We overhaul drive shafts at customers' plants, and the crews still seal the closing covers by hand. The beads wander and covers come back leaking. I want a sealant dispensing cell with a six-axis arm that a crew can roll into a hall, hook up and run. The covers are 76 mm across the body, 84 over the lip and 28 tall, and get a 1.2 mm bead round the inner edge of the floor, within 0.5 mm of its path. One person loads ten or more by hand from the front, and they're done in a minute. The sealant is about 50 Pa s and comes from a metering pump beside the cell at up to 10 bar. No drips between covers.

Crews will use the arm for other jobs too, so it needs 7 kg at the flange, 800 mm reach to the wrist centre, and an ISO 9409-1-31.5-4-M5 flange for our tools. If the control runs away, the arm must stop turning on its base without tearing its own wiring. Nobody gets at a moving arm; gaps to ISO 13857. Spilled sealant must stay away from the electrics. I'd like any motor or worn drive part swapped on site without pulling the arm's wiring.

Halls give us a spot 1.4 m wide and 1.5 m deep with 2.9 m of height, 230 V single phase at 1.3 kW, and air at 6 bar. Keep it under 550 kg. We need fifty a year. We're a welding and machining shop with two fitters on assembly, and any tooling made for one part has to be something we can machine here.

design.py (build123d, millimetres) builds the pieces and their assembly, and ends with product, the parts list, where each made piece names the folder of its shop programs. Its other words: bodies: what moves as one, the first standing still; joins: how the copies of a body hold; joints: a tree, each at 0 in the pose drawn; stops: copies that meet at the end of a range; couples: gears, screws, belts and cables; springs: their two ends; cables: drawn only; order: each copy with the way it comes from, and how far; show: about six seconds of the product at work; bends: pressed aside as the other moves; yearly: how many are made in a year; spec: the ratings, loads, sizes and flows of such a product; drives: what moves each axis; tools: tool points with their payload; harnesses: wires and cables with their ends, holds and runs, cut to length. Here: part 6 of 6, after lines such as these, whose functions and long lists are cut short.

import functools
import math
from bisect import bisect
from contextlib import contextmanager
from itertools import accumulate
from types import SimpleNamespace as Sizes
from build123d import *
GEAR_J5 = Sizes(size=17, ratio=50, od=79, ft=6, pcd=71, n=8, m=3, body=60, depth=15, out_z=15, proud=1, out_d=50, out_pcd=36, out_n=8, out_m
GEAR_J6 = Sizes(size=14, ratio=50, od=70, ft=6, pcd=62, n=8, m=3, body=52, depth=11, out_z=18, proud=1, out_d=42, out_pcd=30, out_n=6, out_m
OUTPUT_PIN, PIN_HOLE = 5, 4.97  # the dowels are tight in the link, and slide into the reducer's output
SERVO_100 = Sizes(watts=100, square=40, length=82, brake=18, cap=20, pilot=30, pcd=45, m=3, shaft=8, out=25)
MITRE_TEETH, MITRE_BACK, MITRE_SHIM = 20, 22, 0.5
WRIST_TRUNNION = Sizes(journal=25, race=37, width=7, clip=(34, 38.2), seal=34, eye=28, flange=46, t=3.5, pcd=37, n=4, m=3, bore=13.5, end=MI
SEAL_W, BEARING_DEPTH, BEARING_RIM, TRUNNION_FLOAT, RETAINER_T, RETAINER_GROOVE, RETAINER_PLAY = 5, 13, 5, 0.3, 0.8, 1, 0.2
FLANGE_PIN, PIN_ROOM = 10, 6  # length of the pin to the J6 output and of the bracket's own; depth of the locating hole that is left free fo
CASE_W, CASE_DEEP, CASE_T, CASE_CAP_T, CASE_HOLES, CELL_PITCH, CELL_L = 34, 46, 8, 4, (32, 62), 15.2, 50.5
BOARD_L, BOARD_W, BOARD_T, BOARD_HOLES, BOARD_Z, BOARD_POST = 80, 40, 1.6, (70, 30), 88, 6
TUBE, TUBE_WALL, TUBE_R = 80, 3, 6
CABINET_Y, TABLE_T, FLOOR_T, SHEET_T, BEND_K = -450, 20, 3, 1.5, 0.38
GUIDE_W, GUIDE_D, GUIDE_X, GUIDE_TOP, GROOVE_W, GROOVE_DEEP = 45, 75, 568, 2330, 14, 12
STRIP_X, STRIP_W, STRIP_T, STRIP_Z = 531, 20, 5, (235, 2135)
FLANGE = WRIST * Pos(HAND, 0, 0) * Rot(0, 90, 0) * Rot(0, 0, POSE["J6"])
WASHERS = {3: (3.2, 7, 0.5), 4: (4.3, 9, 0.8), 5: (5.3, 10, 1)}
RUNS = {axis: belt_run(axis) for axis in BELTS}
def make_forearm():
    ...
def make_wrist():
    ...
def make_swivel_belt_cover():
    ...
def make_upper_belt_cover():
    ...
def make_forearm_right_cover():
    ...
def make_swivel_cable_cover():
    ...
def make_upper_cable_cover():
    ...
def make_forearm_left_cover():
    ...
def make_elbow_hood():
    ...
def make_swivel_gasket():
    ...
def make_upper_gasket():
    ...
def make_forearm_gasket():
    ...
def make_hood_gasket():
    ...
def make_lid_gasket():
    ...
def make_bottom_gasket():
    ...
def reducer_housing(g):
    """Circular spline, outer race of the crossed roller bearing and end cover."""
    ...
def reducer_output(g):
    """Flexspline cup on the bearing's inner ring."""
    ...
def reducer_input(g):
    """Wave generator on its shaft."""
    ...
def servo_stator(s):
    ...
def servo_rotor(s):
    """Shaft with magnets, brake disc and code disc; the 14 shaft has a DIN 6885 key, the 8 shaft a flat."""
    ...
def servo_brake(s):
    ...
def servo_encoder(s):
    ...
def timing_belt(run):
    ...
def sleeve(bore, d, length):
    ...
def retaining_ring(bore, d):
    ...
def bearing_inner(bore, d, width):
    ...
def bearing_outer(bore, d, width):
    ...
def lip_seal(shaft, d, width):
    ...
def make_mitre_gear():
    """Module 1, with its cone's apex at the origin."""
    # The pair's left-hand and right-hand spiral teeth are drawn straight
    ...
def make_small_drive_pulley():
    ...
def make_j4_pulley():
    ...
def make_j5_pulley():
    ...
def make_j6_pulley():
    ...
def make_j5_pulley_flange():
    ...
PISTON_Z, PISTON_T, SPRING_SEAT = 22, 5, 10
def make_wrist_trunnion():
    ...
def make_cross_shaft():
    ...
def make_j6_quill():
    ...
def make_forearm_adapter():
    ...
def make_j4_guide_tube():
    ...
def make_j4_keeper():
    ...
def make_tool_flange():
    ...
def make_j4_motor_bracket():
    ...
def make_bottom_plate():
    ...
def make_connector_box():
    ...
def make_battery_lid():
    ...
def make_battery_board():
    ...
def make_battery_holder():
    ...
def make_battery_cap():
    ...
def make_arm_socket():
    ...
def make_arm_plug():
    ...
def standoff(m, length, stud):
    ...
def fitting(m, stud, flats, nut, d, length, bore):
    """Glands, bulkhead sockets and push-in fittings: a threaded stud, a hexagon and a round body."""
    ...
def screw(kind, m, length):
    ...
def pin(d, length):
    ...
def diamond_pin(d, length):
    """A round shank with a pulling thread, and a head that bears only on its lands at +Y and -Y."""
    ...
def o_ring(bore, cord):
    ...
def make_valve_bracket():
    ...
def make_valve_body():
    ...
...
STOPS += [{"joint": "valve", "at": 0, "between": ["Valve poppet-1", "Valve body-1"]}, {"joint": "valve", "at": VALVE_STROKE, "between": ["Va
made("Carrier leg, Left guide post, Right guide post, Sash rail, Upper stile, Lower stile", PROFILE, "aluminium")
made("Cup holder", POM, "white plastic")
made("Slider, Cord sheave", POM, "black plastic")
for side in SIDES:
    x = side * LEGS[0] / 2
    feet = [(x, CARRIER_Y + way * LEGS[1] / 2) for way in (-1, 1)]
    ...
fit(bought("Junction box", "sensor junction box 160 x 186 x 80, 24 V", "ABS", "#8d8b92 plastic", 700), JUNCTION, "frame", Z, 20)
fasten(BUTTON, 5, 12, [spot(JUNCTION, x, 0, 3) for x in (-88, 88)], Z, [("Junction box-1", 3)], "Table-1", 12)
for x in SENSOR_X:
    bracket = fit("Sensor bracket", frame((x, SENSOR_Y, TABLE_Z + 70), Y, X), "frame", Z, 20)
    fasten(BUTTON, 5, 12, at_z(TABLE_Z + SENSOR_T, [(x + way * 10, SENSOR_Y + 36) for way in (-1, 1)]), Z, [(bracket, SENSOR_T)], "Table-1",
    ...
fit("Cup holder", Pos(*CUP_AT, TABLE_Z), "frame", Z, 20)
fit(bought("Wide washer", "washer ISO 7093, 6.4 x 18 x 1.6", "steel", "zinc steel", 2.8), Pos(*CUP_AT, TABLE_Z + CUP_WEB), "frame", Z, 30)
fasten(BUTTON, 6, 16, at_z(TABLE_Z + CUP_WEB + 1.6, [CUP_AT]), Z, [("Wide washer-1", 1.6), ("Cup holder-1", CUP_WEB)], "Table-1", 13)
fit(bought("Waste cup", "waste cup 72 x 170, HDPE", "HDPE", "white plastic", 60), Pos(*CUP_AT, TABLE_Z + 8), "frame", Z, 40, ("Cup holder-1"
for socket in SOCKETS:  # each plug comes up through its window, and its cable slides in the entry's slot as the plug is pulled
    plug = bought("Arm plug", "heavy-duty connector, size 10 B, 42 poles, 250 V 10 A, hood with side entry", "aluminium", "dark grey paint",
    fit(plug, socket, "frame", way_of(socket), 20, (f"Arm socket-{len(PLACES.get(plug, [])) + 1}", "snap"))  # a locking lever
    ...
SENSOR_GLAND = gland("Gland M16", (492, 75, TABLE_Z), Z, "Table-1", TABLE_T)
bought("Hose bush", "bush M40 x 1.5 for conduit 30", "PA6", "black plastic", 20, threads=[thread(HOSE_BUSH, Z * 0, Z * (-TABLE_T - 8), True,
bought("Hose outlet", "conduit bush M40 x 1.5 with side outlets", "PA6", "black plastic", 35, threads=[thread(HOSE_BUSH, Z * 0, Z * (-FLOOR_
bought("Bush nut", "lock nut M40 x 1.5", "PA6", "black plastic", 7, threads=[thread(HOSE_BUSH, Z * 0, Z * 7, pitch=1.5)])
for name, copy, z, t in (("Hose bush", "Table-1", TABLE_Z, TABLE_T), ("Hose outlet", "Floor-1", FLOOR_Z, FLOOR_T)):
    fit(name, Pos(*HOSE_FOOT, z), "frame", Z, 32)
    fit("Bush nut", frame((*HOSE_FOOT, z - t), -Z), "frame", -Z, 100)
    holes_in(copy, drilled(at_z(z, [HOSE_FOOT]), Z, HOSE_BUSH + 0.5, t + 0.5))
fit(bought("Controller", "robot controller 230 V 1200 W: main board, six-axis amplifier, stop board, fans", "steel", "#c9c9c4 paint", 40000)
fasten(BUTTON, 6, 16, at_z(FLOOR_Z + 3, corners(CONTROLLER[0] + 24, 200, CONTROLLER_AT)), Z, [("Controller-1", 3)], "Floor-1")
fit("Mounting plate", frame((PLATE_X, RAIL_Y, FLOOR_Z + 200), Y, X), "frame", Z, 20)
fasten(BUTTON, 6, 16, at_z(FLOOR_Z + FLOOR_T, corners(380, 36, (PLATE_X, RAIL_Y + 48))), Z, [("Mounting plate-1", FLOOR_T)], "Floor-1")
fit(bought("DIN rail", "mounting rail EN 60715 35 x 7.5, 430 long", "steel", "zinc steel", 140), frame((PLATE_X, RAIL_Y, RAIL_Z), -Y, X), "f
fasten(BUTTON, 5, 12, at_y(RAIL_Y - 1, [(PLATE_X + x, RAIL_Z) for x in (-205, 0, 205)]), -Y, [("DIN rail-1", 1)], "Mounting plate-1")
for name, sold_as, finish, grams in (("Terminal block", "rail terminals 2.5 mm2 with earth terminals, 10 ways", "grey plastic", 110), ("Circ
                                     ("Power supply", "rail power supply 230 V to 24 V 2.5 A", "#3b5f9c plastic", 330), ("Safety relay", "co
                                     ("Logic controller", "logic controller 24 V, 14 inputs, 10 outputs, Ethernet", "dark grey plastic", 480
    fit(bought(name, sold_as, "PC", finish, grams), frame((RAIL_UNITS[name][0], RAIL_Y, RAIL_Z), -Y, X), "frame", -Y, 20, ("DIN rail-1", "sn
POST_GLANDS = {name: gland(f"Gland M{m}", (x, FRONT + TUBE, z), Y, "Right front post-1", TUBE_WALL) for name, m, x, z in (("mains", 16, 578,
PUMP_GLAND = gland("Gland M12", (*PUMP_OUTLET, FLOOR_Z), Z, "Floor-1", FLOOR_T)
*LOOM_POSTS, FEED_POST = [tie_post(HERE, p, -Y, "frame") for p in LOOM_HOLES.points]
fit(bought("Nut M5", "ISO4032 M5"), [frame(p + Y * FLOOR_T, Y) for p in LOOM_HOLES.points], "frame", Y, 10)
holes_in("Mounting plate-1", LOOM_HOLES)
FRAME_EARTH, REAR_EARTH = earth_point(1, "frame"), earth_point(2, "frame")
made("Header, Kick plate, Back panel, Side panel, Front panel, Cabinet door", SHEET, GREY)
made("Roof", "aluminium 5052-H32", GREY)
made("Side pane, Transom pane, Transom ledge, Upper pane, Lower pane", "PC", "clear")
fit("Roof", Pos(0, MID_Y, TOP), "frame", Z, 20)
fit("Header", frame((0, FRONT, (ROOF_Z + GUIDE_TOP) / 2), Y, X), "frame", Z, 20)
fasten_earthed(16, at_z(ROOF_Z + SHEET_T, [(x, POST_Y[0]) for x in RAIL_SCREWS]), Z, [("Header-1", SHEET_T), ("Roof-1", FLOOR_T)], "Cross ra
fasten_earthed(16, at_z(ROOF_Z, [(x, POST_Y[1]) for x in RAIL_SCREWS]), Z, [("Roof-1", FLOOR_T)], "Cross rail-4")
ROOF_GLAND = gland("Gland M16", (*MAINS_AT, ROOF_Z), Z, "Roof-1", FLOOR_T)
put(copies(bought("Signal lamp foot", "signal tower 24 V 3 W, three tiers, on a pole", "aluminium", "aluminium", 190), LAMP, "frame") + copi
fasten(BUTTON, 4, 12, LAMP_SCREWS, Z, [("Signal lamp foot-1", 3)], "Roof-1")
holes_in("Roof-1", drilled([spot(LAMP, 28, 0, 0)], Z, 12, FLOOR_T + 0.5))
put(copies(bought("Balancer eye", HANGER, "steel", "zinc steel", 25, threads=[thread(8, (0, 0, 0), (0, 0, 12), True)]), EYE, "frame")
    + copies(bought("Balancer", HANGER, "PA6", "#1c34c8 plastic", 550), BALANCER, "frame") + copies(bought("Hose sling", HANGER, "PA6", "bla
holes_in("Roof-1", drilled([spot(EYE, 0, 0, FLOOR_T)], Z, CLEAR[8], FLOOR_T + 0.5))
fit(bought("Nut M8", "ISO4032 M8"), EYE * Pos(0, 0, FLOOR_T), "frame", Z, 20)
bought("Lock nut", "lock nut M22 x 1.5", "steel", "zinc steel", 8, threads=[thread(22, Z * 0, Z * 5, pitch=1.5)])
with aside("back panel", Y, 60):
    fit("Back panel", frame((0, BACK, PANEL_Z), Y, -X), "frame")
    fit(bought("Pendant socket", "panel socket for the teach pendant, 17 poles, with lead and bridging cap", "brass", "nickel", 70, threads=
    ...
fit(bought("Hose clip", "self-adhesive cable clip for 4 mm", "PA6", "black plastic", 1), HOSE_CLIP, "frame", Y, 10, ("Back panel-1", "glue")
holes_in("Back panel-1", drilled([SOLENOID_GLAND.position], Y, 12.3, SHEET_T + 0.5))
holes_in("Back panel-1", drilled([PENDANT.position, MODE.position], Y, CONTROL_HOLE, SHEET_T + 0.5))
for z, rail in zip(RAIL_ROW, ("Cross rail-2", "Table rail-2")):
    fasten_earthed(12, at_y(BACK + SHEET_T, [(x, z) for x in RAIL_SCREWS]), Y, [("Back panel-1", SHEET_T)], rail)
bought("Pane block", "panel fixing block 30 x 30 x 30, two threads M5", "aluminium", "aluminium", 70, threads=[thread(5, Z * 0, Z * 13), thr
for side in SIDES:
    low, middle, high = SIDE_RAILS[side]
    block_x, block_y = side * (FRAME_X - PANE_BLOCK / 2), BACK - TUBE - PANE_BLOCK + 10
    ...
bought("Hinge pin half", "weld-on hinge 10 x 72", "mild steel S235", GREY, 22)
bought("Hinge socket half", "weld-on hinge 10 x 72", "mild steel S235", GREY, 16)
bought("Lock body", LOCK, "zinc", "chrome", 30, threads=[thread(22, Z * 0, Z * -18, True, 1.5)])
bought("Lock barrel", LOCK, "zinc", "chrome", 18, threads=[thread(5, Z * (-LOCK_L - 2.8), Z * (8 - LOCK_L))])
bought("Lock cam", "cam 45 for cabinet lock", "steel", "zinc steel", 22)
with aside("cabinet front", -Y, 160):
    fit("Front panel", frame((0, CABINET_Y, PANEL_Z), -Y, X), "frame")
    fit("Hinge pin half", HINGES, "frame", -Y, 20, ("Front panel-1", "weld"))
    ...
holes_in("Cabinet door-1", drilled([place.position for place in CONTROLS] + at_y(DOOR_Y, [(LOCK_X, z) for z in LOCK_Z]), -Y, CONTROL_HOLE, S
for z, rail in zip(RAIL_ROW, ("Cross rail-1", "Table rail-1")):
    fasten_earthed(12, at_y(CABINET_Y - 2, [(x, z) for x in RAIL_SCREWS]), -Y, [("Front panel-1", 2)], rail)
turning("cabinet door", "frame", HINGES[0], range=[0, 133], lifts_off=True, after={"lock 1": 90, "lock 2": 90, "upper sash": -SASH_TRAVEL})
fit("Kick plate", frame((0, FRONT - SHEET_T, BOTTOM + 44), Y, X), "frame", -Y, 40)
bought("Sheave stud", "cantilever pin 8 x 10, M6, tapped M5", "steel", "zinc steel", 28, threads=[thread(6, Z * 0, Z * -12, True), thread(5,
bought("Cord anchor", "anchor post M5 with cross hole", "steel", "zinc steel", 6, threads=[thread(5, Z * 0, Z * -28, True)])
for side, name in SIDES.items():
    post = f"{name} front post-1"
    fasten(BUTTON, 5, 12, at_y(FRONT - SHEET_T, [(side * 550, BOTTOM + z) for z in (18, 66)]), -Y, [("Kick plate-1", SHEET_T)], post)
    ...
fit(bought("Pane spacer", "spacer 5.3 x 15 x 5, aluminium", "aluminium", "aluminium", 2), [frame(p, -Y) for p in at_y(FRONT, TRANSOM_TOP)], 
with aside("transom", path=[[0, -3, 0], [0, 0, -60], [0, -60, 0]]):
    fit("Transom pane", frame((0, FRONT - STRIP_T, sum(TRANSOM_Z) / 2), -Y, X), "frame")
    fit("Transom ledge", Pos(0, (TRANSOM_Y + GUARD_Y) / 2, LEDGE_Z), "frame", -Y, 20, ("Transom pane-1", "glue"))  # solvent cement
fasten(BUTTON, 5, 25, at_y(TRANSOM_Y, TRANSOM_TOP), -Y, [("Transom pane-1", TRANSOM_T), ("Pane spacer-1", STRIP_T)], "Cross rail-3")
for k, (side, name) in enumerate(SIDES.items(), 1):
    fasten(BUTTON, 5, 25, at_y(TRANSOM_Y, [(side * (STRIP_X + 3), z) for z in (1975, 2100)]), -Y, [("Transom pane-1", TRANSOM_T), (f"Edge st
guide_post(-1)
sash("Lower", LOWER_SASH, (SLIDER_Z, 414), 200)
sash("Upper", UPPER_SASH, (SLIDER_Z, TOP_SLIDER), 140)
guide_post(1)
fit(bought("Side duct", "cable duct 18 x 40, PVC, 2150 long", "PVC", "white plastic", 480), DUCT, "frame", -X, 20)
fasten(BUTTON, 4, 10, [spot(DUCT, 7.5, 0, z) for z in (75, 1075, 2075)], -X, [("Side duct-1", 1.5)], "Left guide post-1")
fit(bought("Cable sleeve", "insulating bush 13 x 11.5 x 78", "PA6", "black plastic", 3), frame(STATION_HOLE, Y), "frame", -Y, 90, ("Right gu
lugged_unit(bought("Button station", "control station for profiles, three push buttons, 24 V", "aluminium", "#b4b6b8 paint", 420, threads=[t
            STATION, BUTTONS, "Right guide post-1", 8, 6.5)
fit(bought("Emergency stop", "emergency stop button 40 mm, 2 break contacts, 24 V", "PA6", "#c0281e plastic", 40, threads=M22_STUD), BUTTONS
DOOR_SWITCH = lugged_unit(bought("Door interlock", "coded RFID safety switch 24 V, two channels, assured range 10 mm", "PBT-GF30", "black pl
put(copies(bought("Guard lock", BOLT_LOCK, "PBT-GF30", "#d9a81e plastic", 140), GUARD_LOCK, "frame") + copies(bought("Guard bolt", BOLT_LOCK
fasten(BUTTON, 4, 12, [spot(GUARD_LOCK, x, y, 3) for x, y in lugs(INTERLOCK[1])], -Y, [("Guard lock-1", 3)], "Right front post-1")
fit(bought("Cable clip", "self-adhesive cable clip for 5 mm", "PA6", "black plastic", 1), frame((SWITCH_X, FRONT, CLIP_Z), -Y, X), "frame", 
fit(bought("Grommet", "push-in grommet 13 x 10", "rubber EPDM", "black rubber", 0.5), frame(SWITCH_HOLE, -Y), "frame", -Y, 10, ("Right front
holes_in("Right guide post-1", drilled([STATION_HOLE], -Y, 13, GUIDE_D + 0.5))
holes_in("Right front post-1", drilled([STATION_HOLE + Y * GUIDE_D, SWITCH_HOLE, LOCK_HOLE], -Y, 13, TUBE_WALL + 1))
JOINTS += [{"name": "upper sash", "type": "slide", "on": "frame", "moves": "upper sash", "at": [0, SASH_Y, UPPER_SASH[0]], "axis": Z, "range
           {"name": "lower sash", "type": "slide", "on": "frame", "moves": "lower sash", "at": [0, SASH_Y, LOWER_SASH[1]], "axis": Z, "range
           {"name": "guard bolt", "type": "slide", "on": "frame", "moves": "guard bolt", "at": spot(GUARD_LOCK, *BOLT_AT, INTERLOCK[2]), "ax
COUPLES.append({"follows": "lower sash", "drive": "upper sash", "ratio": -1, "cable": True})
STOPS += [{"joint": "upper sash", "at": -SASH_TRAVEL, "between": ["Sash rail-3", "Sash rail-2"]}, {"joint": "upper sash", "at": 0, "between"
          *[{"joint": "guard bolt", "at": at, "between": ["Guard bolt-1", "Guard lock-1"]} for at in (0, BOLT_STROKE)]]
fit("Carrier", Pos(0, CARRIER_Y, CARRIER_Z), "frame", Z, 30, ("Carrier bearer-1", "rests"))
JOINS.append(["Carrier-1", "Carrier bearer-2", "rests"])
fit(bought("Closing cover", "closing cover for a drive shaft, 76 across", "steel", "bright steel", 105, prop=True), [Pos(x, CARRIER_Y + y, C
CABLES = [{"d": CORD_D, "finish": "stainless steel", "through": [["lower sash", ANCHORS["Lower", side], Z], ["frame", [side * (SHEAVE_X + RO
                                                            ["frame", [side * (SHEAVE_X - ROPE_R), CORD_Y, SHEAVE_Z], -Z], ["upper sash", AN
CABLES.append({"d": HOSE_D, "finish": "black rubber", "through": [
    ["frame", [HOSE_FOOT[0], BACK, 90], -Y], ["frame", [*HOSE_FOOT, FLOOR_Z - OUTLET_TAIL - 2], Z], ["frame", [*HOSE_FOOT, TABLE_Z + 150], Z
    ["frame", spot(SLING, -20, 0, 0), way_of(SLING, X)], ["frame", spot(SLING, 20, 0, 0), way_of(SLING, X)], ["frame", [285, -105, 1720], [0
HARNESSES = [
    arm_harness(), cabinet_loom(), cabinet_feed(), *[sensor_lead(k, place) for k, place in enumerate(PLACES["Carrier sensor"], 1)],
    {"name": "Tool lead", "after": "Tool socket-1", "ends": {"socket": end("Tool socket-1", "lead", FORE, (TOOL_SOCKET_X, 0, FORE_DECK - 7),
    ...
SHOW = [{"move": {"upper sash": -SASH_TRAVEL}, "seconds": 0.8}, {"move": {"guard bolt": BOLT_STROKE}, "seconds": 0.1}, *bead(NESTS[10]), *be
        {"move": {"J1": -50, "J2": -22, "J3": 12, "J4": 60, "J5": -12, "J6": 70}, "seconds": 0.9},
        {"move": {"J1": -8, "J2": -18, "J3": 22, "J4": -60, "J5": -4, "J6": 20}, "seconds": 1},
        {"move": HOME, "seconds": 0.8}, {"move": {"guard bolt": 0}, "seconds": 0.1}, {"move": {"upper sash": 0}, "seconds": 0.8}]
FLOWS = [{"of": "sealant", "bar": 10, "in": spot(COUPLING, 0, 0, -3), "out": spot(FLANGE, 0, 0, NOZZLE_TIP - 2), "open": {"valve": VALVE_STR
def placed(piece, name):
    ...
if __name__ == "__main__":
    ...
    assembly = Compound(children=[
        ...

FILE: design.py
        *placed(make_j4_pulley(), "J4 pulley"),  # J4 pulley
        *placed(screw(CAP, 3, 12), "Cap screw M3x12"),  # Cap screw M3x12
        *placed(screw(CAP, 3, 14), "Cap screw M3x14"),  # Cap screw M3x14
        *placed(sleeve(8.1, 10, MITRE_SHIM), "Mitre shim"),  # Mitre shim
        *placed(servo_stator(SERVO_100), "Servo 100 W stator"),  # Servo 100 W stator
        *placed(servo_rotor(SERVO_100), "Servo 100 W rotor"),  # Servo 100 W rotor
        *placed(servo_brake(SERVO_100), "Servo 100 W brake"),  # Servo 100 W brake
        *placed(servo_encoder(SERVO_100), "Servo 100 W encoder"),  # Servo 100 W encoder
        *placed(make_small_drive_pulley(), "Small drive pulley"),  # Small drive pulley
        *placed(screw(SET, 3, 5), "Set screw M3x5"),  # Set screw M3x5
        *placed(make_j4_motor_bracket(), "J4 motor bracket"),  # J4 motor bracket
        *placed(screw(BUTTON, 3, 12), "Button screw M3x12"),  # Button screw M3x12
        *placed(sleeve(*WASHERS[4]), "Washer M4"),  # Washer M4
        *placed(timing_belt(RUNS["J4"]), "J4 belt"),  # J4 belt
        *placed(make_forearm_adapter(), "Forearm adapter"),  # Forearm adapter
        *placed(lip_seal(64, 76, SEAL_W), "Shaft seal 64"),  # Shaft seal 64
        *placed(make_j4_guide_tube(), "J4 guide tube"),  # J4 guide tube
        *placed(make_j4_keeper(), "J4 keeper"),  # J4 keeper
        *placed(screw(CAP, 3, 10), "Cap screw M3x10"),  # Cap screw M3x10
        *placed(make_forearm(), "Forearm"),  # Forearm
        *placed(screw(FLAT, 4, 12), "Countersunk screw M4x12"),  # Countersunk screw M4x12
        *placed(make_wrist(), "Wrist"),  # Wrist
        *placed(reducer_housing(GEAR_J5), "J5 reducer housing"),  # J5 reducer housing
        *placed(reducer_output(GEAR_J5), "J5 flexspline"),  # J5 flexspline
        *placed(reducer_input(GEAR_J5), "J5 wave generator"),  # J5 wave generator
        *placed(reducer_housing(GEAR_J6), "J6 reducer housing"),  # J6 reducer housing
        *placed(reducer_output(GEAR_J6), "J6 flexspline"),  # J6 flexspline
        *placed(reducer_input(GEAR_J6), "J6 wave generator"),  # J6 wave generator
        *placed(make_j6_quill(), "J6 quill"),  # J6 quill
        *placed(screw(SET, 8, 8), "Grease plug"),  # Grease plug

        *placed(make_mitre_gear(), "Mitre gear"),  # Mitre gear
        *placed(screw(SET, 3, 4), "Set screw M3x4"),  # Set screw M3x4
        *placed(make_tool_flange(), "Tool flange"),  # Tool flange
        *placed(bearing_inner(25, 37, 7), "Bearing 6805 inner ring"),  # Bearing 6805 inner ring
        *placed(bearing_outer(25, 37, 7), "Bearing 6805 outer ring"),  # Bearing 6805 outer ring
        *placed(lip_seal(WRIST_TRUNNION.journal, WRIST_TRUNNION.seal, SEAL_W), "Shaft seal 25"),  # Shaft seal 25
        *placed(retaining_ring(*WRIST_TRUNNION.clip), "Retaining ring 37"),  # Retaining ring 37
        *placed(make_wrist_trunnion(), "Wrist trunnion"),  # Wrist trunnion
        *placed(bearing_inner(8, 16, 5), "Bearing 688 inner ring"),  # Bearing 688 inner ring
        *placed(bearing_outer(8, 16, 5), "Bearing 688 outer ring"),  # Bearing 688 outer ring
        *placed(make_cross_shaft(), "Cross shaft"),  # Cross shaft
        *placed(make_j6_pulley(), "J6 pulley"),  # J6 pulley
        *placed(screw(BUTTON, 3, 8), "Button screw M3x8"),  # Button screw M3x8
        *placed(screw(FLAT, 3, 8), "Countersunk screw M3x8"),  # Countersunk screw M3x8
        *placed(sleeve(*WASHERS[3]), "Washer M3"),  # Washer M3
        *placed(make_j5_pulley(), "J5 pulley"),  # J5 pulley
        *placed(make_j5_pulley_flange(), "J5 pulley flange"),  # J5 pulley flange
        *placed(screw(BUTTON, 3, 22), "Button screw M3x22"),  # Button screw M3x22
        *placed(timing_belt(RUNS["J5"]), "J5 belt"),  # J5 belt
        *placed(timing_belt(RUNS["J6"]), "J6 belt"),  # J6 belt
        *placed(fitting(12, 7, 15, 3, 13, 14, 3), "Tool socket"),  # Tool socket
        *placed(fitting(10, 7, 13, 3, 10, 11, 1.2), "Air port"),  # Air port
        *placed(make_connector_box(), "Connector box"),  # Connector box
        *placed(make_arm_socket(), "Arm socket"),  # Arm socket
        *placed(screw(CAP, 4, 8), "Cap screw M4x8"),  # Cap screw M4x8
        *placed(make_battery_lid(), "Battery lid"),  # Battery lid
        *placed(make_lid_gasket(), "Lid gasket"),  # Lid gasket
        *placed(standoff(3, BOARD_POST, 3), "Board standoff"),  # Board standoff
        *placed(make_battery_board(), "Battery board"),  # Battery board
        *placed(screw(BUTTON, 3, 6), "Button screw M3x6"),  # Button screw M3x6
        *placed(make_battery_holder(), "Battery holder"),  # Battery holder
        *placed(sleeve(0, 14.2, CELL_L), "Backup cell"),  # Backup cell
        *placed(make_battery_cap(), "Battery cap"),  # Battery cap
        *placed(screw(CAP, 4, 70), "Cap screw M4x70"),  # Cap screw M4x70
        *placed(make_bottom_gasket(), "Bottom gasket"),  # Bottom gasket
        *placed(make_bottom_plate(), "Bottom plate"),  # Bottom plate
        *placed(make_swivel_gasket(), "Swivel gasket"),  # Swivel gasket
        *placed(make_swivel_belt_cover(), "Swivel belt cover"),  # Swivel belt cover
        *placed(make_swivel_cable_cover(), "Swivel cable cover"),  # Swivel cable cover
        *placed(make_upper_gasket(), "Upper gasket"),  # Upper gasket
        *placed(make_upper_belt_cover(), "Upper belt cover"),  # Upper belt cover
        *placed(make_upper_cable_cover(), "Upper cable cover"),  # Upper cable cover
        *placed(make_forearm_gasket(), "Forearm gasket"),  # Forearm gasket
        *placed(make_forearm_right_cover(), "Forearm right cover"),  # Forearm right cover
        *placed(make_forearm_left_cover(), "Forearm left cover"),  # Forearm left cover
        *placed(make_hood_gasket(), "Hood gasket"),  # Hood gasket
        *placed(make_elbow_hood(), "Elbow hood"),  # Elbow hood
        *placed(screw(CAP, 10, 30), "Cap screw M10x30"),  # Cap screw M10x30
        *placed(screw(BUTTON, 5, 6), "Button screw M5x6"),  # Button screw M5x6
        *placed(pin(OUTPUT_PIN, FLANGE_PIN), "Dowel 5x10"),  # Dowel 5x10
        *placed(make_valve_bracket(), "Valve bracket"),  # Valve bracket
        *placed(screw(FLAT, 5, 14), "Countersunk screw M5x14"),  # Countersunk screw M5x14
        *placed(make_valve_body(), "Valve body"),  # Valve body
        *placed(make_feed_pipe(), "Feed pipe"),  # Feed pipe
        *placed(make_hose_coupling(), "Hose coupling"),  # Hose coupling
        *placed(make_diaphragm(), "Diaphragm"),  # Diaphragm
        *placed(make_clamp_disc(), "Clamp disc"),  # Clamp disc
        *placed(pin(OUTPUT_PIN, 12), "Dowel 5x12"),  # Dowel 5x12
        *placed(diamond_pin(OUTPUT_PIN, 12), "Diamond pin 5x12"),  # Diamond pin 5x12
        *placed(make_valve_cylinder(), "Valve cylinder"),  # Valve cylinder
        *placed(make_valve_piston(), "Valve piston"),  # Valve piston
        *placed(make_valve_poppet(), "Valve poppet"),  # Valve poppet
        *placed(make_valve_plug(), "Valve plug"),  # Valve plug
        *placed(o_ring(7.5, 1.5), "O-ring 7"),  # O-ring 7
        *placed(o_ring(21.5, 1.5), "O-ring 21"),  # O-ring 21
        *placed(make_valve_spring(), "Valve spring"),  # Valve spring
        *placed(make_valve_cap(), "Valve cap"),  # Valve cap
        *placed(screw(CAP, 3, 45), "Cap screw M3x45"),  # Cap screw M3x45
        *placed(fitting(5, 4, 8, 5, 7.8, 14, 2.5), "Air fitting"),  # Air fitting
        *placed(o_ring(9, 1.5), "O-ring 9"),  # O-ring 9
        *placed(make_nozzle_holder(), "Nozzle holder"),  # Nozzle holder
        *placed(o_ring(3.5, 1.2), "O-ring 3"),  # O-ring 3
        *placed(make_needle(), "Needle"),  # Needle
        *placed(make_part_sensor(), "Part sensor"),  # Part sensor
        *placed(make_carrier_leg(), "Carrier leg"),  # Carrier leg
        *placed(make_carrier_bearer(), "Carrier bearer"),  # Carrier bearer
        *placed(screw(CAP, 8, 35), "Cap screw M8x35"),  # Cap screw M8x35
        *placed(screw(FLAT, 8, 25), "Countersunk screw M8x25"),  # Countersunk screw M8x25
        *placed(pin(10, 24), "Dowel 10x24"),  # Dowel 10x24
        *placed(make_junction_box(), "Junction box"),  # Junction box
        *placed(make_sensor_bracket(), "Sensor bracket"),  # Sensor bracket
        *placed(make_carrier_sensor(), "Carrier sensor"),  # Carrier sensor
        *placed(screw(BUTTON, 4, 8), "Button screw M4x8"),  # Button screw M4x8
        *placed(make_cup_holder(), "Cup holder"),  # Cup holder
        *placed(sleeve(6.4, 18, 1.6), "Wide washer"),  # Wide washer
        *placed(make_waste_cup(), "Waste cup"),  # Waste cup
        *placed(make_arm_plug(), "Arm plug"),  # Arm plug
        *placed(make_cable_entry(), "Cable entry"),  # Cable entry
        *placed(fitting(16, 8, 20, 5, 18, 20, 9), "Gland M16"),  # Gland M16
        *placed(hose_bush(TABLE_T, 4), "Hose bush"),  # Hose bush
        *placed(nut(HOSE_BUSH, 50, 7), "Bush nut"),  # Bush nut
        *placed(make_hose_outlet(), "Hose outlet"),  # Hose outlet
        *placed(make_controller(), "Controller"),  # Controller
        *placed(make_mounting_plate(), "Mounting plate"),  # Mounting plate
        *placed(make_din_rail(), "DIN rail"),  # DIN rail
        *placed(rail_unit("Terminal block"), "Terminal block"),  # Terminal block
        *placed(rail_unit("Circuit breaker"), "Circuit breaker"),  # Circuit breaker
        *placed(rail_unit("Power supply"), "Power supply"),  # Power supply
        *placed(rail_unit("Safety relay"), "Safety relay"),  # Safety relay
        *placed(rail_unit("Logic controller"), "Logic controller"),  # Logic controller
        *placed(make_air_regulator(), "Air regulator"),  # Air regulator
        *placed(screw(BUTTON, 4, 12), "Button screw M4x12"),  # Button screw M4x12
        *placed(rivet_nut(4), "Rivet nut M4"),  # Rivet nut M4
        *placed(lugged(*AIR_VALVE), "Solenoid valve"),  # Solenoid valve
        *placed(fitting(12, 8, 16, 5, 14, 18, 5), "Gland M12"),  # Gland M12
        *placed(nut(12, 17, 5), "Gland nut"),  # Gland nut
        *placed(nut(4, 7, 3.2), "Nut M4"),  # Nut M4
        *placed(make_shut_off_valve(), "Air isolator"),  # Air isolator
        *placed(nut(5, 8, 4.7), "Nut M5"),  # Nut M5
        *placed(make_roof(), "Roof"),  # Roof
        *placed(make_header(), "Header"),  # Header
        *placed(make_signal_lamp_foot(), "Signal lamp foot"),  # Signal lamp foot
        *placed(make_signal_lamp(), "Signal lamp"),  # Signal lamp
        *placed(make_balancer_eye(), "Balancer eye"),  # Balancer eye
        *placed(make_balancer(), "Balancer"),  # Balancer
        *placed(make_hose_sling(), "Hose sling"),  # Hose sling
        *placed(nut(8, 13, 6.8), "Nut M8"),  # Nut M8
        *placed(make_back_panel(), "Back panel"),  # Back panel
        *placed(fitting(22, 10, 27, 4, 24, 24, 3), "Pendant socket"),  # Pendant socket

        *placed(make_mode_switch(), "Mode switch"),  # Mode switch
        *placed(contact_block(30, 40, 44), "Mode contacts"),  # Mode contacts
        *placed(make_side_panel(), "Side panel"),  # Side panel
        *placed(make_side_pane(), "Side pane"),  # Side pane
        *placed(make_pane_block(), "Pane block"),  # Pane block
        *placed(screw(CAP, 5, 90), "Cap screw M5x90"),  # Cap screw M5x90
        *placed(make_front_panel(), "Front panel"),  # Front panel
        *placed(make_hinge_pin_half(), "Hinge pin half"),  # Hinge pin half
        *placed(make_cabinet_door(), "Cabinet door"),  # Cabinet door
        *placed(make_hinge_socket_half(), "Hinge socket half"),  # Hinge socket half
        *placed(weld_stud(8, 45), "Tie stud"),  # Tie stud
        *placed(push_button(), "Start button"),  # Start button
        *placed(push_button(), "Reset button"),  # Reset button
        *placed(contact_block(30, 40, 44), "Contact block"),  # Contact block
        *placed(make_main_switch_plate(), "Main switch plate"),  # Main switch plate
        *placed(make_main_switch_knob(), "Main switch knob"),  # Main switch knob
        *placed(contact_block(48, 56, 62), "Main switch"),  # Main switch
        *placed(make_lock_body(), "Lock body"),  # Lock body
        *placed(make_lock_barrel(), "Lock barrel"),  # Lock barrel
        *placed(nut(22, 27, 5), "Lock nut"),  # Lock nut
        *placed(make_lock_cam(), "Lock cam"),  # Lock cam
        *placed(make_kick_plate(), "Kick plate"),  # Kick plate
        *placed(make_transom_pane(), "Transom pane"),  # Transom pane
        *placed(make_transom_ledge(), "Transom ledge"),  # Transom ledge
        *placed(sleeve(5.3, 15, STRIP_T), "Pane spacer"),  # Pane spacer
        *placed(screw(BUTTON, 5, 25), "Button screw M5x25"),  # Button screw M5x25
        *placed(make_edge_strip(), "Edge strip"),  # Edge strip
        *placed(screw(FLAT, 4, 16), "Countersunk screw M4x16"),  # Countersunk screw M4x16
        *placed(make_sheave_stud(), "Sheave stud"),  # Sheave stud
        *placed(make_cord_sheave(), "Cord sheave"),  # Cord sheave
        *placed(make_left_guide_post(), "Left guide post"),  # Left guide post
        *placed(make_slider(), "Slider"),  # Slider
        *placed(screw(CAP, 4, 14), "Cap screw M4x14"),  # Cap screw M4x14
        *placed(screw(FLAT, 6, 90), "Countersunk screw M6x90"),  # Countersunk screw M6x90
        *placed(make_sash_rail(), "Sash rail"),  # Sash rail
        *placed(make_lower_stile(), "Lower stile"),  # Lower stile
        *placed(make_lower_pane(), "Lower pane"),  # Lower pane
        *placed(screw(BUTTON, 6, 40), "Button screw M6x40"),  # Button screw M6x40
        *placed(screw(CAP, 4, 30), "Cap screw M4x30"),  # Cap screw M4x30
        *placed(make_cord_anchor(), "Cord anchor"),  # Cord anchor
        *placed(lugged(*DOOR_TAG), "Door tag"),  # Door tag
        *placed(screw(BUTTON, 4, 16), "Button screw M4x16"),  # Button screw M4x16
        *placed(make_upper_stile(), "Upper stile"),  # Upper stile
        *placed(make_upper_pane(), "Upper pane"),  # Upper pane
        *placed(make_right_guide_post(), "Right guide post"),  # Right guide post
        *placed(make_side_duct(), "Side duct"),  # Side duct
        *placed(screw(BUTTON, 4, 10), "Button screw M4x10"),  # Button screw M4x10
        *placed(sleeve(11.5, 12.9, GUIDE_D + TUBE_WALL), "Cable sleeve"),  # Cable sleeve
        *placed(make_button_station(), "Button station"),  # Button station
        *placed(make_emergency_stop(), "Emergency stop"),  # Emergency stop
        *placed(lugged(*INTERLOCK), "Door interlock"),  # Door interlock
        *placed(make_guard_lock(), "Guard lock"),  # Guard lock
        *placed(make_guard_bolt(), "Guard bolt"),  # Guard bolt
        *placed(cable_clip(5), "Cable clip"),  # Cable clip
        *placed(cable_clip(4.1), "Hose clip"),  # Hose clip
        *placed(make_grommet(), "Grommet"),  # Grommet
        *placed(make_lock_strike(), "Lock strike"),  # Lock strike
        *placed(screw(BUTTON, 5, 30), "Button screw M5x30"),  # Button screw M5x30
        *placed(make_carrier(), "Carrier"),  # Carrier
        *placed(make_closing_cover(), "Closing cover"),  # Closing cover
    ])

product = {
    "name": "Sealant dispensing cell with a six-axis arm",
    "yearly": 50,
    "pieces": PIECES,
    "bodies": BODIES,
    "joins": JOINS,
    "joints": JOINTS,
    "stops": STOPS,
    "couples": COUPLES,
    "drives": DRIVES,
    "tools": [{"on": "Tool flange-1", "at": FLANGE.position, "payload_kg": 7}],
    "springs": [{"copy": "Valve spring-1", "from": ["flange", spot(ACTUATOR, 0, 0, SPRING_SEAT)], "to": ["valve piston", spot(ACTUATOR, 0, 0, PISTON_Z)]}],
    "bends": [["Diaphragm-1", "Clamp disc-1"], ["Diaphragm-1", "Clamp disc-2"]],
    "cables": CABLES,
    "harnesses": HARNESSES,
    "order": STEPS[0],
    "show": SHOW,
    "spec": {"grams": 27000 + 435000, "volts": 230, "watts": 1300, "flows": FLOWS},
}
